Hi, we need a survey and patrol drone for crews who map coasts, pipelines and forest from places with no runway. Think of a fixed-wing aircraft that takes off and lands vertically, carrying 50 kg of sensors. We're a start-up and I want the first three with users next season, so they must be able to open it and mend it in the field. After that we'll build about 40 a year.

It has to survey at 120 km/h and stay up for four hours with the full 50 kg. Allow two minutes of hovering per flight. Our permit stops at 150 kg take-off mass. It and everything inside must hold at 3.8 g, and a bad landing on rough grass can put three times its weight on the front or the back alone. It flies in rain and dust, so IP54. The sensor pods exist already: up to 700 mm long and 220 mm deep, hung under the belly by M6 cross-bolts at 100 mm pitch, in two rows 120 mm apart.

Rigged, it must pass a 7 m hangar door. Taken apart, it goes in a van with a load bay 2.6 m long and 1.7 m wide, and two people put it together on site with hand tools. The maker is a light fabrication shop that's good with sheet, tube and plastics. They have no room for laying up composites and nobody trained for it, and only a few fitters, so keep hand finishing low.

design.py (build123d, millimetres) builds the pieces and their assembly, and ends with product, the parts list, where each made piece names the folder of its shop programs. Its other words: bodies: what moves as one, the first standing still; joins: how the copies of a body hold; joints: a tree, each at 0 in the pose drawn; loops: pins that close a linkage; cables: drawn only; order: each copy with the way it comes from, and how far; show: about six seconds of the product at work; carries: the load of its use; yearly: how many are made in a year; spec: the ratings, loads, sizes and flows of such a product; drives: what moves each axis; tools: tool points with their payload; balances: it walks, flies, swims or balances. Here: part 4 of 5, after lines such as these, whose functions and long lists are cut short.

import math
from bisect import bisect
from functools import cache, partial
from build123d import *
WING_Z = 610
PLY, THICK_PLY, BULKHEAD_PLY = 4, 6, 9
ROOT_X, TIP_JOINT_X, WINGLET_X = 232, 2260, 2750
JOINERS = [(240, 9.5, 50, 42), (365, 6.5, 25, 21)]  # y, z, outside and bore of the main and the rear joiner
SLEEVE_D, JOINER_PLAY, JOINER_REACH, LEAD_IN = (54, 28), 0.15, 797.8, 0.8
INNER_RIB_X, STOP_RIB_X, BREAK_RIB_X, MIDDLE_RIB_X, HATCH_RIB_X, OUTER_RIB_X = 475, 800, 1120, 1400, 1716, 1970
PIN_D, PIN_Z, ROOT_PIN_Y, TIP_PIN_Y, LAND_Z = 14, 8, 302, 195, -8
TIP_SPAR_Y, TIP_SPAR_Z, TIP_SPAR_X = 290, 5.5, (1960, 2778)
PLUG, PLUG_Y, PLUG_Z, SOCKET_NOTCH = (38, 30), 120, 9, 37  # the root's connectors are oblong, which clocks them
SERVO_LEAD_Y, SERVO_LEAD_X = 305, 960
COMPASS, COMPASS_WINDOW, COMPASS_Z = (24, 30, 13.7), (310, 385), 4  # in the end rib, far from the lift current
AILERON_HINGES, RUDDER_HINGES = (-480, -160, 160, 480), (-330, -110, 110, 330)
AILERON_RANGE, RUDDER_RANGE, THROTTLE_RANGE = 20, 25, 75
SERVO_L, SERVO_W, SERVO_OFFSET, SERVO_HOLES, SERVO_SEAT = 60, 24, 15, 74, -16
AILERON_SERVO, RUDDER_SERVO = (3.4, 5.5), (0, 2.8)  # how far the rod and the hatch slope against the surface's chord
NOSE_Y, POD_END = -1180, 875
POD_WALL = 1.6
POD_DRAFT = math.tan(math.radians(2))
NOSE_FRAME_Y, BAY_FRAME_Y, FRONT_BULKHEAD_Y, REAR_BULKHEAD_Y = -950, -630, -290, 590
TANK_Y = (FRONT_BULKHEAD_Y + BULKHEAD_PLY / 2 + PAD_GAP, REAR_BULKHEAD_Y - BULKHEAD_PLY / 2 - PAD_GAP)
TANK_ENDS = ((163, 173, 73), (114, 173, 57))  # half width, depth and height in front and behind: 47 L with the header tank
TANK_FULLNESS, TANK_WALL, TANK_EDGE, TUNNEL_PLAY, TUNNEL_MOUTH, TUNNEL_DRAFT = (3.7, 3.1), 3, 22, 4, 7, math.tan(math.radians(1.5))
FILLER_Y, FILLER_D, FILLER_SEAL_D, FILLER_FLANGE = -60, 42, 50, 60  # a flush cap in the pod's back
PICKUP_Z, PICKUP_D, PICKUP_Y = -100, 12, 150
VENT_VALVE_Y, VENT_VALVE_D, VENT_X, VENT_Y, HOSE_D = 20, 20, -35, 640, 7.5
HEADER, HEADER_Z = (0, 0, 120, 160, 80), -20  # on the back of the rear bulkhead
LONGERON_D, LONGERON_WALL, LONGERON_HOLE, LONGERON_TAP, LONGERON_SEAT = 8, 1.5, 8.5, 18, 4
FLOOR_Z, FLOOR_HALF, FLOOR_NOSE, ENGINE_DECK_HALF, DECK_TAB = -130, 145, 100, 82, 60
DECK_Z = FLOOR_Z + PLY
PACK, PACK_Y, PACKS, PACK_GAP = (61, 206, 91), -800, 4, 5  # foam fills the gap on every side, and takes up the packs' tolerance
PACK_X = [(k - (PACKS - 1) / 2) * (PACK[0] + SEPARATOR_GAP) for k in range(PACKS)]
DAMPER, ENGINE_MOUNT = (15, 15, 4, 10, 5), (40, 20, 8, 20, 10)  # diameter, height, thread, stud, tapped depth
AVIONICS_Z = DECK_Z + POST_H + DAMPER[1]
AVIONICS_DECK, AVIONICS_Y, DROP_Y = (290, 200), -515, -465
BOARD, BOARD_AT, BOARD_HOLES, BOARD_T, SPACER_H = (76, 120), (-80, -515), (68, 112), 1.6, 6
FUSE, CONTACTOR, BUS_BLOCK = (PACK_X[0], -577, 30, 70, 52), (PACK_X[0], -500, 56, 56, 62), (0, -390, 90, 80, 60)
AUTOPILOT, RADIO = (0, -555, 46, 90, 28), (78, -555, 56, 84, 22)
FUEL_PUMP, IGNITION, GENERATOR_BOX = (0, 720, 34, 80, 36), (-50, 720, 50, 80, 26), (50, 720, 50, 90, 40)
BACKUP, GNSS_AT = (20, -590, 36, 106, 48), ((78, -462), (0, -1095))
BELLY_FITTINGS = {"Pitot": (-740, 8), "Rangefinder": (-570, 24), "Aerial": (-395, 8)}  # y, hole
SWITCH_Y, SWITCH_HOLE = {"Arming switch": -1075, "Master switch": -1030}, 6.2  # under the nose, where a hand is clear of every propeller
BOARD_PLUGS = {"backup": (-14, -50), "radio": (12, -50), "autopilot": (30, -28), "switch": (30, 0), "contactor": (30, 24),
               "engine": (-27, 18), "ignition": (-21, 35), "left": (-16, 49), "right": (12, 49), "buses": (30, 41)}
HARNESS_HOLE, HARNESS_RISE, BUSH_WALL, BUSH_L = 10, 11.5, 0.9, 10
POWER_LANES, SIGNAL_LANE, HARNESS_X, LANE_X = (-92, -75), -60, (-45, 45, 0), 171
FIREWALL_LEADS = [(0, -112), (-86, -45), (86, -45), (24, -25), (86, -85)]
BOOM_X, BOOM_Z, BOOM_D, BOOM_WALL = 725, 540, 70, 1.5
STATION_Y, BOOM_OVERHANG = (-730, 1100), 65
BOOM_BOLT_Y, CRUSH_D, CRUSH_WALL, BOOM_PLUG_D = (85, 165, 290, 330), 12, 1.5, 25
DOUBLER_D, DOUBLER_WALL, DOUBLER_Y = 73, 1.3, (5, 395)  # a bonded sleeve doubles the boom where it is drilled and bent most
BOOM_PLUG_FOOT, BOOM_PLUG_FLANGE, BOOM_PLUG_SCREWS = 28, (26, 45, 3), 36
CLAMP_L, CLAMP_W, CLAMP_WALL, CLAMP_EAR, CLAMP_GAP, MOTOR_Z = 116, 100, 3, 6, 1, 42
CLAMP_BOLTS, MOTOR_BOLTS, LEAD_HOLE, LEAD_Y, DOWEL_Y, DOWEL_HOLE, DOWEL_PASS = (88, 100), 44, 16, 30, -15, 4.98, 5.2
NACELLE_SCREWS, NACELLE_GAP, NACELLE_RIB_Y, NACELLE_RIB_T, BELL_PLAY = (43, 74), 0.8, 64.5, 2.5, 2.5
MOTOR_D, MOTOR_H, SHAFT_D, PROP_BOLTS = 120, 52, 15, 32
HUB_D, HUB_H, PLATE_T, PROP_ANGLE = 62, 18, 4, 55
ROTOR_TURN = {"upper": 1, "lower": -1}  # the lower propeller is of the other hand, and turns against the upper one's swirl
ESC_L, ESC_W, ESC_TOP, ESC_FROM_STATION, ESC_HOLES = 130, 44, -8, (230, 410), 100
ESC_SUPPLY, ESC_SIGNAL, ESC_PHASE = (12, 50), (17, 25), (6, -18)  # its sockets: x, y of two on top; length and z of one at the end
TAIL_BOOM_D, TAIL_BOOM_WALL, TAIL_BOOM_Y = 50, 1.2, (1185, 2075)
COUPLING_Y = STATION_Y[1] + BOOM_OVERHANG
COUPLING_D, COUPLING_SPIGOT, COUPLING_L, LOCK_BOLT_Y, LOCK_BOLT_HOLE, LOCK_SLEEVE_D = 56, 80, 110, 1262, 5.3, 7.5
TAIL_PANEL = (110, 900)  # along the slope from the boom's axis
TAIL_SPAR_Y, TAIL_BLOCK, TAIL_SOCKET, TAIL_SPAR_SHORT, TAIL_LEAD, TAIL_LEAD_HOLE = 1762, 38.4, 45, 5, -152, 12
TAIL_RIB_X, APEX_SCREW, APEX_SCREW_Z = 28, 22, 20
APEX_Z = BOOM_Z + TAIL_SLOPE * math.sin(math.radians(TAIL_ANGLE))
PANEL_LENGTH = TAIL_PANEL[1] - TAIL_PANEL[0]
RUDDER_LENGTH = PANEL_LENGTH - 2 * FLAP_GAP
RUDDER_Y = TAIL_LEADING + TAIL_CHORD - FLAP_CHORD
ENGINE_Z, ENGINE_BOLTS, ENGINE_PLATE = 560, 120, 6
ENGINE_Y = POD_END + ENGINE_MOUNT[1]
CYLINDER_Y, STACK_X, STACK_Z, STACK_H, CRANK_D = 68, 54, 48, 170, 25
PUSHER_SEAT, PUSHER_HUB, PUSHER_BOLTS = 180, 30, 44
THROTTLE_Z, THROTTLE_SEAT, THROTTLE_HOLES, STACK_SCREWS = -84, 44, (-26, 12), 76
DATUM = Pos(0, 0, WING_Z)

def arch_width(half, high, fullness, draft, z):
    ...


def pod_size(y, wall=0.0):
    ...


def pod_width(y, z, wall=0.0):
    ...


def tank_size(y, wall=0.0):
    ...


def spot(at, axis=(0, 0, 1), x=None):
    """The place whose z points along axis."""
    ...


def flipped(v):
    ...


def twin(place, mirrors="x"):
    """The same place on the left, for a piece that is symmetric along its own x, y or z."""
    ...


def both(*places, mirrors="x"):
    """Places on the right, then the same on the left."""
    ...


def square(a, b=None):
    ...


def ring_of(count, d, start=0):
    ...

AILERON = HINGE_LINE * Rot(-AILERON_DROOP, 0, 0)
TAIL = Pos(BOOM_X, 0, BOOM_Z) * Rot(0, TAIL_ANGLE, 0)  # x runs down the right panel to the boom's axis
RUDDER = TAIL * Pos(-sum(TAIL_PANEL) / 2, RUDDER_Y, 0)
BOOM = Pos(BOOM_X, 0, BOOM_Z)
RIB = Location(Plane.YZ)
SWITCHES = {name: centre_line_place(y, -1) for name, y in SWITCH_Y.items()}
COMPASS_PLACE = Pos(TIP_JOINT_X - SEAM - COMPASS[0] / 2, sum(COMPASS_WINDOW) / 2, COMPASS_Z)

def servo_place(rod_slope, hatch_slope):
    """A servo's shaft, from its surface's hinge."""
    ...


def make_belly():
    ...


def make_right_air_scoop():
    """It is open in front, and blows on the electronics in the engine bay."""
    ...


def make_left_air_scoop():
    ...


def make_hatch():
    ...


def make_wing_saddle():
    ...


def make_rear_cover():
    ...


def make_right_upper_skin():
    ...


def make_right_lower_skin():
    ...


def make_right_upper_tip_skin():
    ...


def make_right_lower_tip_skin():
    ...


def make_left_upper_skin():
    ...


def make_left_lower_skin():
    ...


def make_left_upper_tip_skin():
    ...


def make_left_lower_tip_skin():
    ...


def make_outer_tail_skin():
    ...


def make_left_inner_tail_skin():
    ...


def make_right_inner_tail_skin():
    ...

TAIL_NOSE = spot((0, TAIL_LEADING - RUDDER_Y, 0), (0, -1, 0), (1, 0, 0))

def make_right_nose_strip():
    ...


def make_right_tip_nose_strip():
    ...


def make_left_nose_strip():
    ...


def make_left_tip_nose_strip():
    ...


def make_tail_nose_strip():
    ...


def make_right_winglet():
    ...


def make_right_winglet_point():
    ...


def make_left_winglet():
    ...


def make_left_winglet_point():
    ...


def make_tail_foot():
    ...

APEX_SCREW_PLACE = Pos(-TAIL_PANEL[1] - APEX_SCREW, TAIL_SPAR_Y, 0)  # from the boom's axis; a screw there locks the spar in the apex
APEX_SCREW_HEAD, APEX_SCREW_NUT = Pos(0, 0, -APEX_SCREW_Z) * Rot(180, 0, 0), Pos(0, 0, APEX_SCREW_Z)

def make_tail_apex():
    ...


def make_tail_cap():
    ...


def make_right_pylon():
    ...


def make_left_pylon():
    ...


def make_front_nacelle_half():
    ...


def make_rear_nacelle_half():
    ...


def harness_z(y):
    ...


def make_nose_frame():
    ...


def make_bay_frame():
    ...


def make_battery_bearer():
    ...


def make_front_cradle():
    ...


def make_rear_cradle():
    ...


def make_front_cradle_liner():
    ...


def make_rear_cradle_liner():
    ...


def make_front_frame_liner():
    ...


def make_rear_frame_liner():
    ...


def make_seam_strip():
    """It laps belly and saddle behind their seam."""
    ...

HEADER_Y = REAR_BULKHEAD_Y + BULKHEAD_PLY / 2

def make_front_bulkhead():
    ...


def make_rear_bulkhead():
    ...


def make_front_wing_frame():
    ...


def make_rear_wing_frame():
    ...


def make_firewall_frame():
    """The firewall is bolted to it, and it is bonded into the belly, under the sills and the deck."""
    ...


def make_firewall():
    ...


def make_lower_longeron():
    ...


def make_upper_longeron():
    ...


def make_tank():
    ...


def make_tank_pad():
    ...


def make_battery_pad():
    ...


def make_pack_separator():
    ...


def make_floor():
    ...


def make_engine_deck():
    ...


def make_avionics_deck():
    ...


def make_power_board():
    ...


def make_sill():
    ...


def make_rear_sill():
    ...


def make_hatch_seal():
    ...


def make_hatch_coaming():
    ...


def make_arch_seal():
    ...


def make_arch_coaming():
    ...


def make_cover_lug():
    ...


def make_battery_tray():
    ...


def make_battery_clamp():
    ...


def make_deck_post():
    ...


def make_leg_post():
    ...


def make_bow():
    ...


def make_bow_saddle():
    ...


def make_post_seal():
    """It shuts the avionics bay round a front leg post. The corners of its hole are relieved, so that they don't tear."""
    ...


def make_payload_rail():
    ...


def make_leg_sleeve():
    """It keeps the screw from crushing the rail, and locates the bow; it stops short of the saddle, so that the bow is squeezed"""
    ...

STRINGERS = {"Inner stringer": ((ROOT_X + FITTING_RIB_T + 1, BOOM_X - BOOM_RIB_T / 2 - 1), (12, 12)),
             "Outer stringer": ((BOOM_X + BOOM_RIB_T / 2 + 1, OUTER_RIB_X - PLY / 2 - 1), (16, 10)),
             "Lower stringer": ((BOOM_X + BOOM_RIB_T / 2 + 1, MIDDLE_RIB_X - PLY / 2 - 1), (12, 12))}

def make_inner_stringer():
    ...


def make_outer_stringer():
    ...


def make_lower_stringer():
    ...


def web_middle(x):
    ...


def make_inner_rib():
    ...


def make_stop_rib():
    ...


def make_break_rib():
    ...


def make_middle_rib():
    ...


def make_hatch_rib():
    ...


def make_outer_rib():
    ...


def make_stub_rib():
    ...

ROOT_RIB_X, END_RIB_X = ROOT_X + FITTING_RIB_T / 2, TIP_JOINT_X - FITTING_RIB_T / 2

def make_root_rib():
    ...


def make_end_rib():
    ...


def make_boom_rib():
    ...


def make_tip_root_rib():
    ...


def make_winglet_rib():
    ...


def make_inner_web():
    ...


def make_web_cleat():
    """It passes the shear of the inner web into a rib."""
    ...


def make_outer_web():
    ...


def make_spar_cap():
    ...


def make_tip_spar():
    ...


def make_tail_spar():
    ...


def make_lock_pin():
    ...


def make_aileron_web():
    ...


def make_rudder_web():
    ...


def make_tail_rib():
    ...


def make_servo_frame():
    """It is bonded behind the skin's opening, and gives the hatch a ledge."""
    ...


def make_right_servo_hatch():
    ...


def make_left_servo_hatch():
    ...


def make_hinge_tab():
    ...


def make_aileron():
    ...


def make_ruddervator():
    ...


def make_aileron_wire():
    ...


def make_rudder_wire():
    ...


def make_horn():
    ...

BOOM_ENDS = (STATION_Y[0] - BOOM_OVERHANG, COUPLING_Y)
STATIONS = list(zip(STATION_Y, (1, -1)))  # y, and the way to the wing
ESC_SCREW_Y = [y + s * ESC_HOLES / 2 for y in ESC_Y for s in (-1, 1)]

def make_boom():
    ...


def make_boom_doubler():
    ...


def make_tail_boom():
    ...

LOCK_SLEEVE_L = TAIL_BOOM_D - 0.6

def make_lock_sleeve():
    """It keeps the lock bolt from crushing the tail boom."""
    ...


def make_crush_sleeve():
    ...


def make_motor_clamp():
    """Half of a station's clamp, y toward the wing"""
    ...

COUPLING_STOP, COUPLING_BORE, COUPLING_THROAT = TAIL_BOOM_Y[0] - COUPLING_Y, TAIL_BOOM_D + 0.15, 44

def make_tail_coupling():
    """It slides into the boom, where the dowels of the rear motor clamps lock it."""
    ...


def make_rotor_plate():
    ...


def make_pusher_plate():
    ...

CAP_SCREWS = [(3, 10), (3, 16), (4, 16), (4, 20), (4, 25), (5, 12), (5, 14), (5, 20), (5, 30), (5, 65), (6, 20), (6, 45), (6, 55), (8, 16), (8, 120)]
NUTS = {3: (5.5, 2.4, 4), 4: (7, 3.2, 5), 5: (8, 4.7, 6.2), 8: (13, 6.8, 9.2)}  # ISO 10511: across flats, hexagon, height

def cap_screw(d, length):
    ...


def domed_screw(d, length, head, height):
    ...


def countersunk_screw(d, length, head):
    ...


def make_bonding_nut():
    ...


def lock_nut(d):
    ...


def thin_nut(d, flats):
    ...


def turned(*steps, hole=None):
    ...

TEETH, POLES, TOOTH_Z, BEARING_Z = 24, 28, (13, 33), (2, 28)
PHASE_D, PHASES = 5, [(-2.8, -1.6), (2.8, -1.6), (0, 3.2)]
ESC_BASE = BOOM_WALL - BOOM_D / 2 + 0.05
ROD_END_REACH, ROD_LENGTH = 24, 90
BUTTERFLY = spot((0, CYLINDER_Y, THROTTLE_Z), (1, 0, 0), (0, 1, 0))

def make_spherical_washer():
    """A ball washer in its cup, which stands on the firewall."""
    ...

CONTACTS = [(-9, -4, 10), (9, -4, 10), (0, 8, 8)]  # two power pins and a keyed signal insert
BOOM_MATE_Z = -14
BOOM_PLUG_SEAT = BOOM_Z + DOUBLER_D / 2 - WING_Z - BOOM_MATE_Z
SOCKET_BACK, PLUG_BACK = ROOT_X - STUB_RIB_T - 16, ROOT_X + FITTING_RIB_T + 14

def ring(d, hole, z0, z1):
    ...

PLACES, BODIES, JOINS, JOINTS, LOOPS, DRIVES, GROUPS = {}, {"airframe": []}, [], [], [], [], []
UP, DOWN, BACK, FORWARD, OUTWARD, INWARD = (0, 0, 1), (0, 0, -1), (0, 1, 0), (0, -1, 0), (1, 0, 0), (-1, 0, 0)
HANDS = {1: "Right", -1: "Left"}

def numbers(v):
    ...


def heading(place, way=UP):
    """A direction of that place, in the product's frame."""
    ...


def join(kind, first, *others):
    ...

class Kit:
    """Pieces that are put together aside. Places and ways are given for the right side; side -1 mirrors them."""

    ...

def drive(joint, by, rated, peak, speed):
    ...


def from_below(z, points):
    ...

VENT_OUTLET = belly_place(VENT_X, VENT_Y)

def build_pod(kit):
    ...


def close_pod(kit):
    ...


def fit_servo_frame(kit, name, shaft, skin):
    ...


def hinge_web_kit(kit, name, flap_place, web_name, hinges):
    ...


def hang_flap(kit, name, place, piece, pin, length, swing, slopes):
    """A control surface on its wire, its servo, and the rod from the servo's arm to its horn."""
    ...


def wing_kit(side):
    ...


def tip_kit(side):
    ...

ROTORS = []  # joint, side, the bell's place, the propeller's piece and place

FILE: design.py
def boom_kit(side):
    hand = HANDS[side]
    kit = Kit(f"{hand.lower()} boom", side)
    boom = kit.put("Boom", BOOM)
    doubler = kit.put("Boom doubler", BOOM, FORWARD, DOUBLER_Y[1] - BOOM_ENDS[0] + 10, glue=[boom])
    # The plug's leads are drawn in first. Each controller is plugged to them at the tube's mouth, and pushed home by a rod whose stop finds
    # its screw holes; it comes out the same way. The slack that this takes lies in the tube, and is left undrawn
    for y, way in STATIONS:
        for d in ESC_FROM_STATION[::-1]:
            kit.put("Speed controller", BOOM * Pos(0, y + way * d, 0) * Rot(0, 0, 90 - 90 * way), (0, -way, 0), d + ESC_L + BOOM_OVERHANG)
    kit.fit("Button screw M4x8", [BOOM * spot((0, y, -BOOM_D / 2), DOWN) for y in ESC_SCREW_Y], 12)
    socket = TAIL * spot((0, COUPLING_Y, 0), BACK, UP)
    coupling = kit.put("Tail coupling", socket, BACK, COUPLING_SPIGOT + 10)
    join("press", boom, kit.put("Boom cap", BOOM * spot((0, BOOM_ENDS[0], 0), FORWARD), FORWARD, 15))
    kit.put("Tail socket", socket * Pos(0, 0, COUPLING_STOP), BACK, 120, glue=[coupling])
    for (y, way), end in zip(STATIONS, ("Front", "Rear")):
        station = BOOM * Pos(0, y, 0) * Rot(0, 0, 90 - 90 * way)
        halves = {"upper": station, "lower": station * Rot(0, 180, 0)}
        for level, half in halves.items():
            name, up = f"{hand.lower()} {end.lower()} {level} rotor", heading(half)
            mount = Kit(f"{name} mount", side)
            clamp = mount.put("Motor clamp", half)
            join("press", clamp, mount.put("Dowel", half * Pos(0, DOWEL_Y, MOTOR_Z - 11), up, 14))
            base = half * Pos(0, 0, MOTOR_Z)
            join("press", clamp, mount.put("Lead seal", base * Pos(0, LEAD_Y, -0.5), up, 14))
            blades = BOOM * Pos(0, y, 0) * Rot(0, 0, way * PROP_ANGLE)
            bell = blades * spot(up * MOTOR_Z, up, OUTWARD)
            stator, *_, rotor = mount.unit([("Motor stator", base), ("Motor winding", base), *(("Motor bearing", base * Pos(0, 0, z)) for z in BEARING_Z), ("Motor bell", bell)], up, 20)
            mount.fit("Cap screw M5x12", [half * spot((i, j, MOTOR_Z - PLATE_T), DOWN) for i, j in square(MOTOR_BOLTS)], 45)
            kit.take(mount, up, 45)
            join("clamp", clamp, boom)
            anticlockwise = side * way * ROTOR_TURN[level] > 0  # from above; diagonal stations are alike, and each speed controller is set to its rotor's sense
            kit.hinge(name, [rotor], blades, UP if anticlockwise else DOWN)
            drive(name, [stator, rotor], 12, 18, 27000)
            ROTORS.append((name, side, bell, f"{end} propeller {'CCW' if anticlockwise else 'CW'}", blades * Pos(up * (MOTOR_Z + MOTOR_H + HUB_H / 2))))
        grip = 2 * CLAMP_EAR + CLAMP_GAP  # the clamp bolts are tightened to 2 N m
        kit.bolt("Cap screw M5x20", [station * Pos(i, j, grip / 2) for i, j in square(*CLAMP_BOLTS)], 24, nut="Lock nut M5", grip=grip)
        join("clamp", boom, *(kit.put(f"{end} nacelle half", half, heading(half), 110) for half in halves.values()))
        kit.fit("Tapping screw", [half * Pos(side * NACELLE_SCREWS[0], s * NACELLE_SCREWS[1], 5) for half in halves.values() for s in (-1, 1)], 60)
    sleeves = [kit.put("Crush sleeve", BOOM * Pos(0, y, -DOUBLER_D / 2), travel=80, glue=[boom, doubler]) for y in BOOM_BOLT_Y]
    kit.put(f"{hand} pylon", DATUM * Pos(BOOM_X, 0, 0), travel=80, glue=[doubler, *sleeves])
    plug = DATUM * Pos(BOOM_X, PLUG_Y, BOOM_MATE_Z)
    kit.put("Boom plug", plug, travel=50, mirrors="y")
    kit.fit("Short tapping screw", [plug * Pos(0, s * BOOM_PLUG_SCREWS / 2, BOOM_PLUG_SEAT + BOOM_PLUG_FLANGE[2]) for s in (-1, 1)], 40)
    return kit


def tail_half_kit(side):
    hand = HANDS[side].lower()
    panel, flap_name = Kit(f"{hand} tail panel", side), f"{hand} ruddervator"
    down, out = heading(TAIL, OUTWARD), heading(TAIL)
    spar = panel.put("Tail spar", TAIL * spot((-TAIL_SPAR_SHORT, TAIL_SPAR_Y, 0), INWARD, UP))
    ribs = [panel.put("Tail rib", RUDDER * Pos(x, 0, 0) * RIB, down * math.copysign(1, x), 600, "z", [spar])
            for x in (TAIL_RIB_X, (PLY - PANEL_LENGTH) / 2, (PANEL_LENGTH - PLY) / 2)]
    hinges, web = hinge_web_kit(panel, flap_name, RUDDER, "Rudder web", RUDDER_HINGES)
    panel.take(hinges, BACK, 30)
    skin = panel.put(f"{HANDS[side]} inner tail skin", RUDDER * Rot(0, 180, 0), -out, 30, glue=[*ribs, web])
    fit_servo_frame(panel, flap_name, RUDDER * servo_place(*RUDDER_SERVO), skin)
    strip = panel.put("Tail nose strip", RUDDER * TAIL_NOSE, out, 40, glue=[skin])
    panel.put("Outer tail skin", RUDDER, out, 30, glue=[skin, strip, *ribs, web])
    hang_flap(panel, flap_name, RUDDER, "Ruddervator", "Rudder wire", RUDDER_LENGTH, RUDDER_RANGE, RUDDER_SERVO)
    kit = Kit(f"{hand} tail", side)
    boom = kit.put("Tail boom", TAIL, mirrors="z")
    kit.put("Tail plug", TAIL * spot((0, TAIL_BOOM_Y[0], 0), FORWARD), FORWARD, 30, glue=[boom])
    kit.put("Lock sleeve", TAIL * Pos(0, LOCK_BOLT_Y, -LOCK_SLEEVE_L / 2), out, 55, glue=[boom])
    kit.put("Tail cap", TAIL * spot((0, TAIL_BOOM_Y[1], 0), BACK), BACK, 20, glue=[boom])
    kit.put("Tail lead bush", TAIL * spot((-(TAIL_BOOM_D + BUSH_L) / 2, RUDDER_Y + TAIL_LEAD, 0), INWARD), -down, 14, glue=[boom])
    foot = kit.put("Tail foot", TAIL, -down, 20, "z", [boom])
    kit.take(panel, -down, 120)
    join("glue", foot, spar, ribs[-1])
    return kit


def build_aircraft():
    kit = Kit("aircraft")
    build_pod(kit)
    for name, (y, z, *_) in zip(("Main joiner", "Rear joiner"), JOINERS):
        kit.put(name, DATUM * spot((-JOINER_REACH, y, z), OUTWARD), OUTWARD, JOINER_REACH + ROOT_X + 10)
    for side in HANDS:
        kit.take(wing_kit(side), OUTWARD, JOINER_REACH - ROOT_X + 20)
        kit.take(tip_kit(side), OUTWARD, TIP_JOINT_X - TIP_SPAR_X[0] + 20)
        kit.take(boom_kit(side), DOWN, 60)
    kit.fit("Cap screw M5x12", both(*from_below(LAND_Z, [(ROOT_RIB_X, ROOT_PIN_Y), (END_RIB_X, TIP_PIN_Y)])), 45)
    kit.bolt("Cap screw M8x120", both(*(BOOM * spot((0, y, -DOUBLER_D / 2), DOWN) for y in BOOM_BOLT_Y)), 125, ("Washer M8", 1.6))
    tail = Kit("tail")
    apex = tail.put("Tail apex", Pos(0, 0, APEX_Z))
    join("press", apex, *tail.fit("Short insert M4", both(TAIL * APEX_SCREW_PLACE * APEX_SCREW_NUT), 10))
    for side in HANDS:
        tail.take(tail_half_kit(side), heading(TAIL, OUTWARD), 60)
    tail.fit("Countersunk screw M4x40", both(TAIL * APEX_SCREW_PLACE * APEX_SCREW_HEAD), 45)
    kit.take(tail, BACK, COUPLING_L)
    kit.bolt("Cap screw M5x65", both(TAIL * Pos(0, LOCK_BOLT_Y, COUPLING_D / 2)), 70, nut="Lock nut M5", grip=COUPLING_D)
    for name, side, bell, propeller_, place in ROTORS:
        seat, place = (p if side > 0 else twin(p) for p in (bell * Pos(0, 0, MOTOR_H + HUB_H), place))
        BODIES[name] += [kit.put(propeller_, place, heading(seat), 20), kit.put("Rotor plate", seat, heading(seat), 10),
                         *kit.fit("Cap screw M5x30", [seat * Pos(x, y, PLATE_T) for x, y in ring_of(4, PROP_BOLTS, 45)], 35)]
    close_pod(kit)
    return [*GROUPS, *kit.steps]


ORDER = build_aircraft()


# ---------------------------------------------------------------- cables and hoses

def lead(d, colour, place, *corners, sides=(1,)):
    """Straight runs between corners, which are rounded to over three diameters."""
    points = [(place * Pos(*c)).position for c in corners]
    ways = [(b - a).normalized() for a, b in zip(points, points[1:])]
    through = [(points[0], ways[0])]
    for corner, before, after in zip(points[1:], ways, ways[1:]):
        reach = 3.1 * d * math.tan(math.radians(before.get_angle(after)) / 2)
        through += [(corner - before * reach, before), (corner + after * reach, after)] if reach > 0.5 else [(corner, after)]
    through.append((points[-1], ways[-1]))
    return [{"d": d, "finish": f"{colour} rubber", "through": [["airframe", *(numbers(v if side > 0 else flipped(v)) for v in point)] for point in through]}
            for side in sides]


def lane(y, z):
    """Midway between the tank and the skin."""
    half, depth, _ = tank_size(y)
    return (pod_width(y, z, POD_WALL) + arch_width(half, depth, TANK_FULLNESS[0], POD_DRAFT, z)) / 2, y, z


def box_face(box, side):
    """y of a box's front (-1) or rear (1) face."""
    return box[1] + side * box[3] / 2


def lift_cables():
    rear, low, high = PACK_Y + PACK[1] / 2, POWER_LANES[0], -42
    feed_y, tap_y, bus = BUS_BLOCK[1] - 20, BUS_BLOCK[1] + 22, BUS_BLOCK[2] / 2
    cables = []
    for a, b in zip(PACK_X, PACK_X[1:]):
        cables += lead(12, "red", DATUM, (a, rear, high), (a, rear + 42, high), (b, rear + 42, low), (b, rear, low))
    cables += lead(12, "red", DATUM, (PACK_X[0], rear, low), (PACK_X[0], box_face(FUSE, -1), low))
    cables += lead(12, "red", DATUM, (PACK_X[0], box_face(FUSE, 1), low), (PACK_X[0], box_face(CONTACTOR, -1), low))
    cables += lead(12, "red", DATUM, (PACK_X[0], box_face(CONTACTOR, 1), low), (PACK_X[0], feed_y, low), (-bus, feed_y, low))
    cables += lead(12, "black", DATUM, (PACK_X[-1], rear, high), (PACK_X[-1], rear + 55, high), (PACK_X[-1], rear + 155, low), (PACK_X[-1], feed_y, low), (bus, feed_y, low))
    for colour, z, rise, (dy, dz, _) in zip(("black", "red"), POWER_LANES, (10, 0), CONTACTS[1::-1]):
        y, top = PLUG_Y + dy, PLUG_Z + dz
        cables += lead(10, colour, DATUM, (bus, tap_y, z), (LANE_X, tap_y, z), (LANE_X, TANK_Y[0] - 5, z), lane(-190, z), lane(-100, z), lane(rise, z),
                       lane(y, top), (SOCKET_BACK, y, top), sides=HANDS)
        cables += lead(10, colour, DATUM, (PLUG_BACK, y, top), (INNER_RIB_X + 30, y, top), (BOOM_X - 14, y, -4), sides=HANDS)
    starter = CONTACTOR[0] + CONTACTOR[2] / 2 + 14
    return cables + lead(7, "red", DATUM, (FUSE[0] + FUSE[2] / 2, FUSE[1] + 22, -110), (starter, FUSE[1] + 22, -110), (starter, CONTACTOR[1] + 10, -110),
                         (10 - bus, box_face(BUS_BLOCK, -1) - 25, -110), (10 - bus, box_face(BUS_BLOCK, -1), -110))


def boom_cables():
    """All but the motors' phase leads leave by the plug's foot, and pass beside the crush sleeves."""
    drop = lambda x, y, z: [(x, y, BOOM_PLUG_FOOT), (x, y, z)]
    (supply_x, supply_y), (signal_x, signal_y) = ESC_SUPPLY, ESC_SIGNAL
    cables = []
    for y, way in STATIONS:
        out = lambda d: PLUG_Y - way * d
        for d, level in zip(ESC_FROM_STATION, (-1, 1)):
            case, motor = y + way * d, y + way * LEAD_Y
            for s, colour in ((1, "red"), (-1, "black")):
                near = [*drop(3.6 * s, out(8.6), 10), (s * supply_x, out(35), 10)]
                far = [*drop(8.6 * s, out(3.6), 1), (23 * s, out(45), 1), (23 * s, case + way * 130, 1), (s * supply_x, case + way * 80, 10)]
                cables += lead(5.5, colour, BOOM, *(near if level > 0 else far), *((s * supply_x, case + way * supply_y, z) for z in (10, ESC_TOP)), sides=HANDS)
            cables += lead(3, "white", BOOM, *drop(3.2 * level, out(3.2), -8), (10 * level, out(30), -8), (10 * level, out(230), -8), (4 * level, out(260), 0),
                           (4 * level, out(300), 22), (signal_x * level, out(350), 22), *((signal_x * level, case + way * signal_y, z) for z in (22, ESC_TOP)), sides=HANDS)
            end = case - way * (ESC_L / 2 + ESC_PHASE[0])
            for x, dy in PHASES:
                z = ESC_PHASE[1] + level * dy
                run = [(x, end - way * 8, z), (x, end - way * 34, dy)] if level > 0 else []
                cables += lead(PHASE_D, "black", BOOM, (x, end, z), *run, (x, motor + way * dy, run[-1][2] if run else z), (x, motor + way * dy, level * MOTOR_Z), sides=HANDS)
    return cables + lead(5, "grey", BOOM, *drop(0, PLUG_Y, -18), (-12, PLUG_Y + 35, -18), (-12, PLUG_Y + 230, -18), (-26, PLUG_Y + 300, -8),
                         (-26, STATION_Y[1] - 20, -8), (0, COUPLING_Y - 30, 0), (0, TAIL_BOOM_Y[0] - 26, 0), sides=HANDS)


def signal_cables():
    deck, top = AVIONICS_Z + PLY, AVIONICS_Z + PLY + SPACER_H + BOARD_T
    plug = {name: (BOARD_AT[0] + x, BOARD_AT[1] + y) for name, (x, y) in BOARD_PLUGS.items()}
    rising = lambda name, z: [(*plug[name], top), (*plug[name], z)]
    down = lambda x, y, z0, z1: [(x, DROP_Y + y, z0), (x, DROP_Y + y, z1)]
    pilot, belly, (gx, gy) = box_face(AUTOPILOT, 1), -pod_size(DROP_Y)[1], GNSS_AT[0]
    fitting = {name: y for name, (y, _) in BELLY_FITTINGS.items()}
    socket_z, behind, under = PLUG_Z + CONTACTS[2][1], AVIONICS_Y + AVIONICS_DECK[1] / 2 + 22, FLOOR_Z - 23

    def to_switch(name, x, lug=0):
        """Under the floor to the nose."""
        return [(x, DROP_Y - 60, under), (x, NOSE_FRAME_Y - 20, under), (x, NOSE_FRAME_Y - 45, FLOOR_Z + 25),
                *((SWITCHES[name] * Pos(lug, 0, -POD_WALL - d)).position for d in (45, 14))]

    cables = [
        *lead(5, "red", DATUM, *rising("backup", 36), *down(-14, -14, 36, -95), (BACKUP[0] - 8, box_face(BACKUP, 1), -95)),
        *lead(4, "grey", DATUM, *rising("radio", 26), (RADIO[0], plug["radio"][1], 26), (RADIO[0], plug["radio"][1], deck + RADIO[4])),
        *lead(4, "grey", DATUM, *rising("autopilot", 10), (-AUTOPILOT[2] / 2, plug["autopilot"][1], 10)),
        *lead(4, "grey", DATUM, *rising("buses", 44), (-8, pilot - 20, 44), (-8, pilot - 20, deck + AUTOPILOT[4])),
        *lead(3, "red", DATUM, *rising("switch", 24), *down(0, 0, 24, under), *to_switch("Arming switch", -22, 3)),
        *lead(3, "red", DATUM, *rising("ignition", 19), *down(-7, 6, 19, under), *to_switch("Arming switch", -28, -3)),
        *lead(3, "red", DATUM, (BACKUP[0] + 8, box_face(BACKUP, 1), -110), *down(18, 0, -110, under), *to_switch("Master switch", 28)),
        *lead(3, "red", DATUM, *rising("contactor", 14), *down(-14, 0, 14, -80), (CONTACTOR[0] + CONTACTOR[2] / 2, CONTACTOR[1] + 15, -80)),
        *lead(3, "grey", DATUM, (gx - 18, gy - 24, deck + 8), (AUTOPILOT[2] / 2, pilot - 10, deck + 8)),
        *lead(3, "grey", DATUM, (0, GNSS_AT[1][1] + 30, 6), (0, box_face(AUTOPILOT, -1), 6)),
        # the pitot's two hoses, total and static, are drawn as one
        *lead(4, "white", DATUM, (0, fitting["Pitot"], belly + 14), (0, fitting["Pitot"], under), *down(14, -14, under, 4), (14, pilot, 4)),
        *lead(3, "grey", DATUM, (4, fitting["Rangefinder"] + 18, belly + 20), *down(4, -14, belly + 20, 4), (4, pilot, 4)),
        *lead(3, "grey", DATUM, (-6, box_face(BUS_BLOCK, -1), -75), *down(-6, 14, -75, 4), (-6, pilot, 4)),
        *lead(3, "black", DATUM, (0, fitting["Aerial"], belly + 14), (0, fitting["Aerial"], belly + 35), *down(14, 14, belly + 35, 34),
              (RADIO[0], RADIO[1] + 25, 34), (RADIO[0], RADIO[1] + 25, deck + RADIO[4]))]
    for side, hand in HANDS.items():
        start = plug[hand.lower()]
        run = [(125, behind, -42), (LANE_X, behind + 35, SIGNAL_LANE), (LANE_X, TANK_Y[0] - 5, SIGNAL_LANE), lane(-190, SIGNAL_LANE), lane(-100, SIGNAL_LANE),
               lane(-10, SIGNAL_LANE), lane(PLUG_Y - 25, socket_z), (SOCKET_BACK, PLUG_Y, socket_z)]
        cables += lead(6, "grey", DATUM, *rising(hand.lower(), 30), (start[0], behind, 30), *((side * x, y, z) for x, y, z in run))
    cables += lead(6, "grey", DATUM, (PLUG_BACK, PLUG_Y, socket_z), (INNER_RIB_X + 30, PLUG_Y, socket_z), (BOOM_X - 14, PLUG_Y, 8), sides=HANDS)
    z = web_middle(SERVO_LEAD_X)  # each servo's lead has a plug and slack behind the hatch, and is drawn straight
    servo = (DATUM.inverse() * AILERON * servo_place(*AILERON_SERVO) * Pos(SERVO_SEAT - 38, -SERVO_OFFSET, 0)).position
    cables += lead(5, "grey", DATUM, (BOOM_X + 14, PLUG_Y, 6), (SERVO_LEAD_X, PLUG_Y + 30, z), (SERVO_LEAD_X, SERVO_LEAD_Y, z), servo, sides=HANDS)
    x, y, z = COMPASS_PLACE.position
    cables += lead(3, "grey", DATUM, (x - COMPASS[0] / 2, y + 5, z), (servo.X - 25, y + 12, z), servo + Vector(-25, 12), servo + Vector(0, 12), sides=HANDS)
    y = RUDDER_Y + TAIL_LEAD
    return cables + lead(5, "grey", TAIL, (0, TAIL_BOOM_Y[0] + 22, 0), (12, LOCK_BOLT_Y - 10, 0), (12, y, 0), (SERVO_SEAT + 12 - sum(TAIL_PANEL) / 2, y, 0), sides=HANDS)


def engine_cables():
    start = (BOARD_AT[0] + BOARD_PLUGS["engine"][0], BOARD_AT[1] + BOARD_PLUGS["engine"][1])
    along = lambda k, y: (HARNESS_X[k], y, harness_z(y))
    lid = lambda box, dx, dy: (box[0] + dx, box[1] + dy, DECK_Z + box[4])
    above = lambda box, dx, dy, z: (box[0] + dx, box[1] + dy, z)
    through = lambda k, y: (FIREWALL_LEADS[k][0], y, FIREWALL_LEADS[k][1])
    inside, outside, cylinder, crank = POD_END - 45, ENGINE_Y + 6, ENGINE_Y + CYLINDER_Y, ENGINE_Z - WING_Z
    header, (header_top, header_foot) = HEADER_Y + HEADER[4], (HEADER_Z + s * HEADER[2] / 2 for s in (1, -1))
    sump = TANK_WALL + HOSE_D / 2 + 0.5 - TANK_ENDS[1][1]
    cables = [
        *lead(7, "grey", DATUM, (*start, AVIONICS_Z + PLY + SPACER_H + BOARD_T), (*start, 60), along(0, FRONT_BULKHEAD_Y - 70), along(0, header + 10),
              above(GENERATOR_BOX, 0, -20, -10), lid(GENERATOR_BOX, 0, -20)),
        *lead(7, "red", DATUM, lid(BUS_BLOCK, 36, 18), above(BUS_BLOCK, 36, 18, harness_z(TANK_Y[0])), along(1, FRONT_BULKHEAD_Y - 25),
              along(1, header + 10), above(GENERATOR_BOX, 14, -4, -10), lid(GENERATOR_BOX, 14, -4)),
        *lead(3, "green", DATUM, along(2, FILLER_Y - FILLER_D / 2), along(2, BUS_BLOCK[1] + 18), lid(BUS_BLOCK, 0, 18)),  # it earths the filler
        *lead(3, "red", DATUM, lid(GENERATOR_BOX, -14, -30), above(GENERATOR_BOX, -14, -30, -66), (GENERATOR_BOX[0] - 14, header, -66)),
        *lead(4, "red", DATUM, lid(GENERATOR_BOX, -14, -8), above(GENERATOR_BOX, -14, -8, -70), above(IGNITION, 0, -8, -70), lid(IGNITION, 0, -8)),
        *lead(3, "red", DATUM, lid(GENERATOR_BOX, -14, 6), above(GENERATOR_BOX, -14, 6, -75), above(FUEL_PUMP, 0, 6, -75), lid(FUEL_PUMP, 0, 6)),
        *lead(7, "black", DATUM, lid(GENERATOR_BOX, 0, 25), above(GENERATOR_BOX, 0, 25, FIREWALL_LEADS[3][1]), through(3, inside), through(3, ENGINE_Y)),
        *lead(4, "grey", DATUM, (GENERATOR_BOX[0] + 12, box_face(GENERATOR_BOX, 1), -102), through(4, inside), through(4, outside),
              (FIREWALL_LEADS[4][0], cylinder - 7, crank + THROTTLE_Z), (THROTTLE_SEAT + 18, cylinder - 7, crank + THROTTLE_Z)),
        *lead(HOSE_D, "yellow", DATUM, (0, TANK_Y[1] - 18, PICKUP_Z), (0, TANK_Y[1] - 60, PICKUP_Z), (0, TANK_Y[1] - 160, sump), (0, PICKUP_Y, sump)),
        *lead(HOSE_D, "yellow", DATUM, (0, TANK_Y[1] + 22, PICKUP_Z), (0, box_face(FUEL_PUMP, -1), PICKUP_Z)),
        *lead(HOSE_D, "yellow", DATUM, lid(FUEL_PUMP, 0, -18), above(FUEL_PUMP, 0, -18, HEADER_Z), (0, header, HEADER_Z)),
        *lead(HOSE_D, "yellow", DATUM, (-15, header, header_foot + 20), (-15, box_face(FUEL_PUMP, 1) + 10, header_foot + 20), through(0, inside), through(0, cylinder - 32)),
        *lead(HOSE_D, "yellow", DATUM, along(2, VENT_VALVE_Y + 26), along(2, VENT_Y), (0, VENT_Y, header_top)),
        *lead(HOSE_D, "yellow", DATUM, (VENT_X, VENT_Y, header_foot), (VENT_X, VENT_Y, FLOOR_Z - 10), (DATUM.inverse() * VENT_OUTLET * Pos(0, 0, 20)).position)]
    for k, side in ((1, -1), (2, 1)):
        z = FIREWALL_LEADS[k][1]
        cables += lead(7, "black", DATUM, lid(IGNITION, 12 * side, 25), above(IGNITION, 12 * side, 25, z), through(k, inside), through(k, outside),
                       (side * 170, outside, crank), (side * 170, cylinder - 10, crank))
    return cables


# ---------------------------------------------------------------- pieces

def made(material, finish, *names, **more):
    return {name: {"folder": name.lower().replace(" ", "_"), "material": material, "finish": finish, **more} for name in names}


def standard(sizes):
    return {name: {"bought": size} for name, size in sizes.items()}


def bought(what, material, finish, grams, **more):
    return {"bought": what, "material": material, "finish": finish, "grams": grams, **more}


def threads(d, z0, z1, points=((0, 0),), place=Location(), male=False, pitch=None):
    pitch = pitch or {3: 0.5, 4: 0.7, 5: 0.8, 6: 1, 8: 1.25}[d]
    return [{"male": male, "d": d, "pitch": pitch, "from": numbers((place * Pos(x, y, z0)).position), "to": numbers((place * Pos(x, y, z1)).position)} for x, y in points]


def boxed(what, grams):
    return bought(what, "aluminium", "black plastic", grams)


def buffer(name, sizes, grams, rubber="rubber"):
    d, height, thread, stud, tapped = sizes
    what = f"{rubber} vibration isolator {d} x {height}, with M{thread} stud and M{thread} bush"
    return {f"{name} foot": bought(what, "steel", "zinc steel", grams, threads=threads(thread, 0, -stud, male=True)),
            f"{name} rubber": bought(what, rubber, "black rubber", grams, flexible=True),
            f"{name} top": bought(what, "steel", "zinc steel", grams, threads=threads(thread, height, height - tapped))}


def handed(*names):
    return [f"{hand} {name}" for name in names for hand in HANDS.values()]


ALUMINIUM, WHITE, CARBON = "aluminium 6061-T6", "white paint", "carbon fibre"
MOTOR = "brushless outrunner motor 120 x 52 for 24 cells, 101 V, 8.5 kW peak, with a plug on its leads"
PETROL_ENGINE = "petrol motor, two-stroke boxer engine 340 cm3, 24 kW, with starter-generator and carburettor"
SERVO = "brushless servo actuator 18 to 32 V, CAN, 5 N m, 8 N m peak, with arm"
THROTTLE_SERVO = "throttle servo 18 to 32 V, CAN, 0.6 N m"
ROD_END = "female rod end M4, bore 4"
LIFT_CONTACTS = "two 10 mm contacts for 300 A (500 A for 30 s)"
PIECES = {
    **made("PC", WHITE, "Belly", "Hatch", "Wing saddle", "Rear cover", "Outer tail skin",
           *handed("upper skin", "lower skin", "upper tip skin", "lower tip skin", "inner tail skin")),
    **made("PC", "white plastic", "Tail nose strip", *handed("nose strip", "tip nose strip")),
    **made("PC", "#c8161e plastic", "Aileron", "Ruddervator"),
    **made("PA12", WHITE, "Tail foot", "Tail apex", "Tail cap", "Front nacelle half", "Rear nacelle half", "Horn",
           *handed("winglet", "winglet point", "pylon", "air scoop", "servo hatch")),
    **made("PA12", "white plastic", "Cover lug", "Servo frame"),
    **made("plywood", "birch", "Nose frame", "Bay frame", "Front bulkhead", "Rear bulkhead", "Floor", "Engine deck", "Avionics deck", "Sill", "Rear sill",
           "Battery bearer", "Battery clamp", "Front cradle", "Rear cradle", "Hatch coaming", "Arch coaming", "Inner rib", "Stop rib", "Break rib",
           "Middle rib", "Hatch rib", "Outer rib", "Tip root rib", "Winglet rib", "Inner web", "Outer web", "Aileron web", "Rudder web", "Tail rib",
           "Firewall frame", "Seam strip", *STRINGERS),
    **made("ash", "ash", "Web cleat"),
    **made(ALUMINIUM, "aluminium", "Lower longeron", "Upper longeron", threads=threads(6, 0, -LONGERON_TAP)),
    **made(ALUMINIUM, "aluminium", "Deck post", "Leg post", "Stub rib", "Root rib",
           "End rib", "Boom rib", "Hinge tab", "Crush sleeve", "Leg sleeve", "Lock sleeve", "Motor clamp", "Bow saddle"),
    **made(ALUMINIUM, WHITE, "Firewall", "Boom", "Boom doubler", "Tail boom", "Tail coupling", "Payload rail"),
    **made(ALUMINIUM, "black anodised aluminium", "Rotor plate", "Pusher plate"),
    **made("aluminium 7075-T6", "aluminium", "Front wing frame", "Rear wing frame", "Spar cap", "Tip spar", "Tail spar", "Lock pin"),
    **made("aluminium 7075-T6", WHITE, "Bow"),
    **made("aluminium 5052-H32", "aluminium", "Battery tray"),
    **made("stainless steel 304", "stainless steel", "Aileron wire", "Rudder wire"),
    **made("HDPE", "white plastic", "Tank"),
    **made("foam", "black rubber", "Tank pad", "Battery pad", "Pack separator", "Hatch seal", "Arch seal", "Post seal",
           *(f"{end} {frame} liner" for end in ("Front", "Rear") for frame in ("cradle", "frame"))),
    **made("FR4", "green plastic", "Power board"),
    **standard({f"Cap screw M{d}x{length}": f"ISO4762 M{d}x{length}" for d, length in CAP_SCREWS}),
    **standard({f"Button screw M4x{length}": f"ISO7380 M4x{length}" for length in (8, 10, 12)}),
    **standard({f"Lock nut M{d}": f"ISO10511 M{d}" for d in NUTS}),
    **standard({"Button screw M5x25": "ISO7380 M5x25", "Washer M4": "ISO7089 M4", "Washer M8": "ISO7089 M8", "Thin nut M4": "ISO4035 M4", "Dowel": "ISO2338 5x10",
                "Insert M3": "INSERT M3x6", "Insert M4": "INSERT M4x8", "Short insert M4": "INSERT M4x6",
                "Countersunk screw M3x8": "ISO10642 M3x8", "Countersunk screw M4x40": "ISO10642 M4x40", "Countersunk screw M8x25": "ISO10642 M8x25",
                "Tapping screw": "TAPPING 2.9x16", "Short tapping screw": "TAPPING 2.9x9.5", "Push rod": f"ROD M4x{ROD_LENGTH}", "Switch nut": "ISO4035 M6x0.75"}),
    "Large washer M5": bought("large or penny washer ISO7093 M5, 15 x 1, zinc steel", "mild steel", "zinc steel", 1.2),
    "Large washer M6": bought("large or penny washer ISO7093 M6, 18 x 1.6, zinc steel", "mild steel", "zinc steel", 2.8),
    "Spherical washer": bought("spherical washer with its conical seat, DIN 6319 for M6", "steel", "blackened steel", 2.5),
    "Bonding nut": bought("bonding nut M4 on a 16 mm base", "stainless steel", "stainless steel", 2, threads=threads(4, 0, 4.2)),
    **{name: bought(f"sealed toggle switch 28 V 5 A with M6 bush and locking lever, {poles}", "brass", "steel", 5, threads=threads(6, 0, 9, male=True, pitch=0.75))
       for name, poles in zip(SWITCH_Y, ("two poles: off, one on, both on", "one pole"))},
    "Motor stator": bought(MOTOR, "aluminium", "black anodised aluminium", 330, threads=threads(5, 0, 9, square(MOTOR_BOLTS))),
    "Motor winding": bought(MOTOR, "copper", "copper", 300),
    "Motor bearing": bought(MOTOR, "steel", "steel", 25),
    "Motor bell": bought(MOTOR, "aluminium", "black anodised aluminium", 400, threads=threads(5, MOTOR_H, MOTOR_H - 9.5, ring_of(4, PROP_BOLTS, 45))),
    "Speed controller": bought("potted brushless speed controller IP67, 120 V, 100 A, 200 A peak, CAN in and out, with keyed sockets, for 70 mm tube",
                               "aluminium", "black anodised aluminium", 320, threads=threads(4, ESC_BASE, ESC_BASE + 7.5, [(0, s * ESC_HOLES / 2) for s in (-1, 1)])),
    **{f"{end} propeller {turn}": bought(f"carbon propeller {inches} inch, {turn}", CARBON, "black plastic", grams)
       for end, inches, grams in (("Front", 36, 190), ("Rear", 32, 170)) for turn in ("CW", "CCW")},
    "Pusher propeller": bought("carbon pusher propeller 24 inch, wide blades of 30 inch pitch", CARBON, "black plastic", 290),
    "Engine": bought(PETROL_ENGINE, "aluminium", "aluminium", 8500, threads=[
        *threads(5, STACK_Z, STACK_Z - 11, [(x, CYLINDER_Y + y) for x, y in square(2 * STACK_X, STACK_SCREWS)]),
        *threads(3, THROTTLE_SEAT - 3, THROTTLE_SEAT - 11, [(y, 0) for y in THROTTLE_HOLES], BUTTERFLY)]),
    "Crankshaft": bought(PETROL_ENGINE, "steel", "steel", 1500, threads=threads(6, PUSHER_SEAT, PUSHER_SEAT - 12.5, ring_of(6, PUSHER_BOLTS))),
    "Butterfly": bought(PETROL_ENGINE, "brass", "brass", 20),
    "Exhaust stack": bought("exhaust stack with silencer bulb, for the engine", "stainless steel", "stainless steel", 250),
    "Servo": bought(SERVO, "aluminium", "black anodised aluminium", 185),
    "Servo arm": bought(SERVO, "aluminium", "aluminium", 15),
    "Throttle servo": bought(THROTTLE_SERVO, "aluminium", "black anodised aluminium", 30),
    "Throttle servo shaft": bought(THROTTLE_SERVO, "steel", "steel", 5),
    "Rod end": bought(ROD_END, "steel", "zinc steel", 7, threads=threads(4, -ROD_END_REACH, 10 - ROD_END_REACH)),
    "Rod end ball": bought(ROD_END, "steel", "steel", 2),
    "Main joiner": bought("carbon tube 50 x 42, ground to 49.85, chamfered, 1596 long", CARBON, "black plastic", 1400),
    "Rear joiner": bought("carbon tube 25 x 21, ground to 24.85, chamfered, 1596 long", CARBON, "black plastic", 350),
    "Main sleeve": bought("carbon tube 54 x 50, wound at 45 degrees, mouth chamfered, 566 long", CARBON, "black plastic", 287),
    "Rear sleeve": bought("carbon tube 28 x 25, mouth chamfered, 566 long", CARBON, "black plastic", 107),
    "Tip sleeve": bought("carbon tube 28 x 25, bore honed to 25.15, mouth chamfered, 292 long", CARBON, "black plastic", 54),
    "Lift battery": bought("lithium-polymer pack 6S 22.2 V 22 Ah, 30 C, 60 C burst, with two covered M8 studs, protection and thermistor",
                           "plastic", "dark grey plastic", 2550),
    "Backup battery": bought("lithium-polymer pack 6S 22.2 V 2.2 Ah in a case, with 28 V balancing charger, input for a remote switch, protection and thermistor",
                             "plastic", "dark grey plastic", 410),
    "Main fuse": boxed("fuse 700 A 125 V DC in its holder", 140),
    "Contactor": boxed("sealed contactor 600 A, 1000 A for 30 s, 120 V DC, with precharge, coil 18 to 32 V 8 W", 430),
    "Bus block": boxed("covered distribution block 600 A 125 V with current sensor, two 350 A fuses and a separate way fused at 30 A", 380),
    "Autopilot": boxed("autopilot 4.5 to 5.5 V with two inertial units, barometer, airspeed sensor and three CAN ports", 110),
    "Data radio": boxed("data radio 18 to 32 V 8 W, 50 km, with a kill output", 130),
    "Fuel pump": boxed("sealed fuel pump 18 to 32 V with filter, relief valve and flow meter", 150),
    "Header tank": boxed("header tank 1.4 L with float air vent on a through vent pipe, low-level switch and fuel valve 18 to 32 V, shut without current", 230),
    "Ignition unit": boxed("sealed twin ignition unit 18 to 32 V", 170),
    "Generator unit": boxed("sealed starter-generator controller, starts from up to 120 V 30 A, gives 28 V 20 A, with engine interface and kill relay", 280),
    "Compass": bought("potted magnetic compass 18 to 32 V, CAN, with a 120 ohm end resistor", "plastic", "black plastic", 12),
    "Satellite receiver": bought("RTK satellite receiver with aerial, 5 V, CAN", "plastic", "black plastic", 50),
    "Pitot": bought("pitot-static probe on a mast", "aluminium", "aluminium", 15),
    "Rangefinder": bought("laser rangefinder 5 V, 100 m", "plastic", "black plastic", 35),
    "Aerial": bought("blade aerial 900 MHz", "plastic", "white plastic", 20),
    "Filler": bought("flush filler with sealed lever cap and earth tag, 42 mm neck", "aluminium", WHITE, 70),
    "Filler seal": bought("push-in tank grommet with a tapered lip, bore 42, for a 50 mm hole in a 3 mm wall", "rubber NBR", "black rubber", 9, flexible=True),
    "Vent valve": bought("float and roll-over vent valve with a 6 mm barb, for spin welding", "HDPE", "black plastic", 10),
    "Tank fitting": bought("tank fitting with two hose barbs, for spin welding", "HDPE", "black plastic", 3),
    "Vent outlet": bought("flanged skin fitting with a 6 mm hose barb", "PA6", "white plastic", 2),
    "Root socket": bought(f"oblong socket with a floating insert, {LIFT_CONTACTS} and 8 signal ways", "plastic", "black plastic", 60),
    "Root plug": bought(f"oblong plug, {LIFT_CONTACTS} and 8 signal ways", "plastic", "black plastic", 70),
    "Boom socket": bought(f"keyed junction socket with a floating insert, {LIFT_CONTACTS} and 6 signal ways", "plastic", "black plastic", 60),
    "Boom plug": bought(f"flanged junction plug, {LIFT_CONTACTS} and 6 signal ways, with plugged leads and four 125 A fusible links", "plastic", "black plastic", 80),
    "Tail socket": bought("coaxial blind-mate socket, 4 ways, 8 A", "plastic", "black plastic", 15),
    "Tail plug": bought("coaxial blind-mate plug, 4 ways, 8 A", "plastic", "black plastic", 18),
    "Foot": bought("rubber end cap for 50 x 20 tube", "rubber", "white rubber", 25),
    "Post sleeve": bought("closed-cell foam tube 22 x 9, 96 long", "foam", "black rubber", 4),
    "Boom cap": bought("ribbed rubber plug for 70 x 1.5 tube", "rubber EPDM", "black rubber", 17),
    "Lead seal": bought("cable seal insert for a 16 mm hole, with three 5 mm bores", "rubber EPDM", "black rubber", 2),
    "Grommet": bought("push-in grommet with a tapered lip, bore 8, for a 12 mm hole in 3 mm sheet", "rubber NBR", "black rubber", 1, flexible=True),

    **{f"{name} bush": bought(f"nylon cable bush for a {hole} mm hole, {BUSH_L} long", "PA6", "black plastic", 0.4)
       for name, hole in (("Cable", HARNESS_HOLE), ("Tail lead", TAIL_LEAD_HOLE))},
    "Spacer": bought("nylon spacer M3 x 6", "PA6", "white plastic", 0.2),
    **buffer("Damper", DAMPER, 3),
    **buffer("Engine mount", ENGINE_MOUNT, 25, "silicone"),
}


def placed(name, piece):
    return [place * piece for place in PLACES[name]]


if __name__ == "__main__":
    assembly = Compound(children=[
        *placed("Belly", make_belly()),  # Belly
        *placed("Hatch", make_hatch()),  # Hatch
        *placed("Wing saddle", make_wing_saddle()),  # Wing saddle
        *placed("Rear cover", make_rear_cover()),  # Rear cover
        *placed("Outer tail skin", make_outer_tail_skin()),  # Outer tail skin
        *placed("Right upper skin", make_right_upper_skin()),  # Right upper skin
        *placed("Left upper skin", make_left_upper_skin()),  # Left upper skin
        *placed("Right lower skin", make_right_lower_skin()),  # Right lower skin
        *placed("Left lower skin", make_left_lower_skin()),  # Left lower skin
        *placed("Right upper tip skin", make_right_upper_tip_skin()),  # Right upper tip skin
        *placed("Left upper tip skin", make_left_upper_tip_skin()),  # Left upper tip skin
        *placed("Right lower tip skin", make_right_lower_tip_skin()),  # Right lower tip skin
        *placed("Left lower tip skin", make_left_lower_tip_skin()),  # Left lower tip skin
        *placed("Right inner tail skin", make_right_inner_tail_skin()),  # Right inner tail skin
        *placed("Left inner tail skin", make_left_inner_tail_skin()),  # Left inner tail skin
        *placed("Right nose strip", make_right_nose_strip()),  # Right nose strip
        *placed("Left nose strip", make_left_nose_strip()),  # Left nose strip
        *placed("Right tip nose strip", make_right_tip_nose_strip()),  # Right tip nose strip
        *placed("Left tip nose strip", make_left_tip_nose_strip()),  # Left tip nose strip
        *placed("Tail nose strip", make_tail_nose_strip()),  # Tail nose strip
        *placed("Aileron", make_aileron()),  # Aileron
        *placed("Ruddervator", make_ruddervator()),  # Ruddervator
        *placed("Tail foot", make_tail_foot()),  # Tail foot
        *placed("Tail apex", make_tail_apex()),  # Tail apex
        *placed("Tail cap", make_tail_cap()),  # Tail cap
        *placed("Front nacelle half", make_front_nacelle_half()),  # Front nacelle half
        *placed("Rear nacelle half", make_rear_nacelle_half()),  # Rear nacelle half
        *placed("Horn", make_horn()),  # Horn
        *placed("Right winglet", make_right_winglet()),  # Right winglet
        *placed("Left winglet", make_left_winglet()),  # Left winglet
        *placed("Right winglet point", make_right_winglet_point()),  # Right winglet point
        *placed("Left winglet point", make_left_winglet_point()),  # Left winglet point
        *placed("Right pylon", make_right_pylon()),  # Right pylon
        *placed("Left pylon", make_left_pylon()),  # Left pylon
        *placed("Right air scoop", make_right_air_scoop()),  # Right air scoop
        *placed("Left air scoop", make_left_air_scoop()),  # Left air scoop
        *placed("Right servo hatch", make_right_servo_hatch()),  # Right servo hatch
        *placed("Left servo hatch", make_left_servo_hatch()),  # Left servo hatch
        *placed("Cover lug", make_cover_lug()),  # Cover lug
        *placed("Servo frame", make_servo_frame()),  # Servo frame
        *placed("Nose frame", make_nose_frame()),  # Nose frame
        *placed("Bay frame", make_bay_frame()),  # Bay frame
        *placed("Front bulkhead", make_front_bulkhead()),  # Front bulkhead
        *placed("Rear bulkhead", make_rear_bulkhead()),  # Rear bulkhead
        *placed("Floor", make_floor()),  # Floor
        *placed("Engine deck", make_engine_deck()),  # Engine deck
        *placed("Avionics deck", make_avionics_deck()),  # Avionics deck
        *placed("Sill", make_sill()),  # Sill
        *placed("Rear sill", make_rear_sill()),  # Rear sill
        *placed("Battery bearer", make_battery_bearer()),  # Battery bearer
        *placed("Battery clamp", make_battery_clamp()),  # Battery clamp
        *placed("Front cradle", make_front_cradle()),  # Front cradle
        *placed("Rear cradle", make_rear_cradle()),  # Rear cradle
        *placed("Hatch coaming", make_hatch_coaming()),  # Hatch coaming
        *placed("Arch coaming", make_arch_coaming()),  # Arch coaming
        *placed("Inner rib", make_inner_rib()),  # Inner rib
        *placed("Stop rib", make_stop_rib()),  # Stop rib
        *placed("Break rib", make_break_rib()),  # Break rib
        *placed("Middle rib", make_middle_rib()),  # Middle rib
        *placed("Hatch rib", make_hatch_rib()),  # Hatch rib
        *placed("Outer rib", make_outer_rib()),  # Outer rib
        *placed("Tip root rib", make_tip_root_rib()),  # Tip root rib
        *placed("Winglet rib", make_winglet_rib()),  # Winglet rib
        *placed("Inner web", make_inner_web()),  # Inner web
        *placed("Outer web", make_outer_web()),  # Outer web
        *placed("Aileron web", make_aileron_web()),  # Aileron web
        *placed("Rudder web", make_rudder_web()),  # Rudder web
        *placed("Tail rib", make_tail_rib()),  # Tail rib
        *placed("Firewall frame", make_firewall_frame()),  # Firewall frame
        *placed("Seam strip", make_seam_strip()),  # Seam strip
        *placed("Inner stringer", make_inner_stringer()),  # Inner stringer
        *placed("Outer stringer", make_outer_stringer()),  # Outer stringer
        *placed("Lower stringer", make_lower_stringer()),  # Lower stringer
        *placed("Web cleat", make_web_cleat()),  # Web cleat
        *placed("Lower longeron", make_lower_longeron()),  # Lower longeron
        *placed("Upper longeron", make_upper_longeron()),  # Upper longeron
        *placed("Deck post", make_deck_post()),  # Deck post
        *placed("Leg post", make_leg_post()),  # Leg post
        *placed("Stub rib", make_stub_rib()),  # Stub rib
        *placed("Root rib", make_root_rib()),  # Root rib
        *placed("End rib", make_end_rib()),  # End rib
        *placed("Boom rib", make_boom_rib()),  # Boom rib
        *placed("Hinge tab", make_hinge_tab()),  # Hinge tab
        *placed("Crush sleeve", make_crush_sleeve()),  # Crush sleeve
        *placed("Leg sleeve", make_leg_sleeve()),  # Leg sleeve
        *placed("Lock sleeve", make_lock_sleeve()),  # Lock sleeve
        *placed("Motor clamp", make_motor_clamp()),  # Motor clamp
        *placed("Bow saddle", make_bow_saddle()),  # Bow saddle
        *placed("Firewall", make_firewall()),  # Firewall
        *placed("Boom", make_boom()),  # Boom
        *placed("Boom doubler", make_boom_doubler()),  # Boom doubler
        *placed("Tail boom", make_tail_boom()),  # Tail boom
        *placed("Tail coupling", make_tail_coupling()),  # Tail coupling
        *placed("Payload rail", make_payload_rail()),  # Payload rail
        *placed("Rotor plate", make_rotor_plate()),  # Rotor plate
        *placed("Pusher plate", make_pusher_plate()),  # Pusher plate
        *placed("Front wing frame", make_front_wing_frame()),  # Front wing frame
        *placed("Rear wing frame", make_rear_wing_frame()),  # Rear wing frame
        *placed("Spar cap", make_spar_cap()),  # Spar cap
        *placed("Tip spar", make_tip_spar()),  # Tip spar
        *placed("Tail spar", make_tail_spar()),  # Tail spar
        *placed("Lock pin", make_lock_pin()),  # Lock pin
        *placed("Bow", make_bow()),  # Bow
        *placed("Battery tray", make_battery_tray()),  # Battery tray
        *placed("Aileron wire", make_aileron_wire()),  # Aileron wire
        *placed("Rudder wire", make_rudder_wire()),  # Rudder wire
        *placed("Tank", make_tank()),  # Tank
        *placed("Tank pad", make_tank_pad()),  # Tank pad
        *placed("Battery pad", make_battery_pad()),  # Battery pad
        *placed("Pack separator", make_pack_separator()),  # Pack separator
        *placed("Hatch seal", make_hatch_seal()),  # Hatch seal
        *placed("Arch seal", make_arch_seal()),  # Arch seal
        *placed("Post seal", make_post_seal()),  # Post seal
        *placed("Front cradle liner", make_front_cradle_liner()),  # Front cradle liner
        *placed("Rear cradle liner", make_rear_cradle_liner()),  # Rear cradle liner
        *placed("Front frame liner", make_front_frame_liner()),  # Front frame liner
        *placed("Rear frame liner", make_rear_frame_liner()),  # Rear frame liner
        *placed("Power board", make_power_board()),  # Power board
        *placed("Cap screw M3x10", cap_screw(3, 10)),  # Cap screw M3x10
        *placed("Cap screw M3x16", cap_screw(3, 16)),  # Cap screw M3x16
        *placed("Cap screw M4x16", cap_screw(4, 16)),  # Cap screw M4x16
        *placed("Cap screw M4x20", cap_screw(4, 20)),  # Cap screw M4x20
        *placed("Cap screw M4x25", cap_screw(4, 25)),  # Cap screw M4x25
        *placed("Cap screw M5x12", cap_screw(5, 12)),  # Cap screw M5x12
        *placed("Cap screw M5x14", cap_screw(5, 14)),  # Cap screw M5x14
        *placed("Cap screw M5x20", cap_screw(5, 20)),  # Cap screw M5x20
        *placed("Cap screw M5x30", cap_screw(5, 30)),  # Cap screw M5x30
        *placed("Cap screw M5x65", cap_screw(5, 65)),  # Cap screw M5x65
        *placed("Cap screw M6x20", cap_screw(6, 20)),  # Cap screw M6x20
        *placed("Cap screw M6x45", cap_screw(6, 45)),  # Cap screw M6x45
        *placed("Cap screw M6x55", cap_screw(6, 55)),  # Cap screw M6x55
        *placed("Cap screw M8x16", cap_screw(8, 16)),  # Cap screw M8x16
        *placed("Cap screw M8x120", cap_screw(8, 120)),  # Cap screw M8x120
        *placed("Button screw M4x8", domed_screw(4, 8, 7.6, 2.2)),  # Button screw M4x8
        *placed("Button screw M4x10", domed_screw(4, 10, 7.6, 2.2)),  # Button screw M4x10
        *placed("Button screw M4x12", domed_screw(4, 12, 7.6, 2.2)),  # Button screw M4x12
        *placed("Lock nut M3", lock_nut(3)),  # Lock nut M3
        *placed("Lock nut M4", lock_nut(4)),  # Lock nut M4
        *placed("Lock nut M5", lock_nut(5)),  # Lock nut M5
        *placed("Lock nut M8", lock_nut(8)),  # Lock nut M8
        *placed("Button screw M5x25", domed_screw(5, 25, 9.5, 2.75)),  # Button screw M5x25
        *placed("Washer M4", ring(9, 4.3, 0, 0.8)),  # Washer M4
        *placed("Washer M8", ring(16, 8.4, 0, 1.6)),  # Washer M8
        *placed("Thin nut M4", thin_nut(4, 7)),  # Thin nut M4
        *placed("Dowel", turned((5, 0, 10))),  # Dowel
        *placed("Insert M3", ring(4, 3, -6, 0)),  # Insert M3
        *placed("Insert M4", ring(5, 4, -8, 0)),  # Insert M4
        *placed("Short insert M4", ring(5, 4, -6, 0)),  # Short insert M4
        *placed("Countersunk screw M3x8", countersunk_screw(3, 8, 6.7)),  # Countersunk screw M3x8
        *placed("Countersunk screw M4x40", countersunk_screw(4, 40, 8.96)),  # Countersunk screw M4x40
        *placed("Countersunk screw M8x25", countersunk_screw(8, 25, 17.9)),  # Countersunk screw M8x25
        *placed("Tapping screw", domed_screw(2.9, 16, 5.5, 2.4)),  # Tapping screw
        *placed("Short tapping screw", domed_screw(2.9, 9.5, 5.5, 2.4)),  # Short tapping screw
        *placed("Push rod", turned((4, -ROD_LENGTH, 0))),  # Push rod
        *placed("Switch nut", thin_nut(6, 10)),  # Switch nut
        *placed("Large washer M5", ring(15, 5.3, 0, 1)),  # Large washer M5
        *placed("Large washer M6", ring(18, 6.4, 0, 1.6)),  # Large washer M6
        *placed("Spherical washer", make_spherical_washer()),  # Spherical washer
        *placed("Bonding nut", make_bonding_nut()),  # Bonding nut
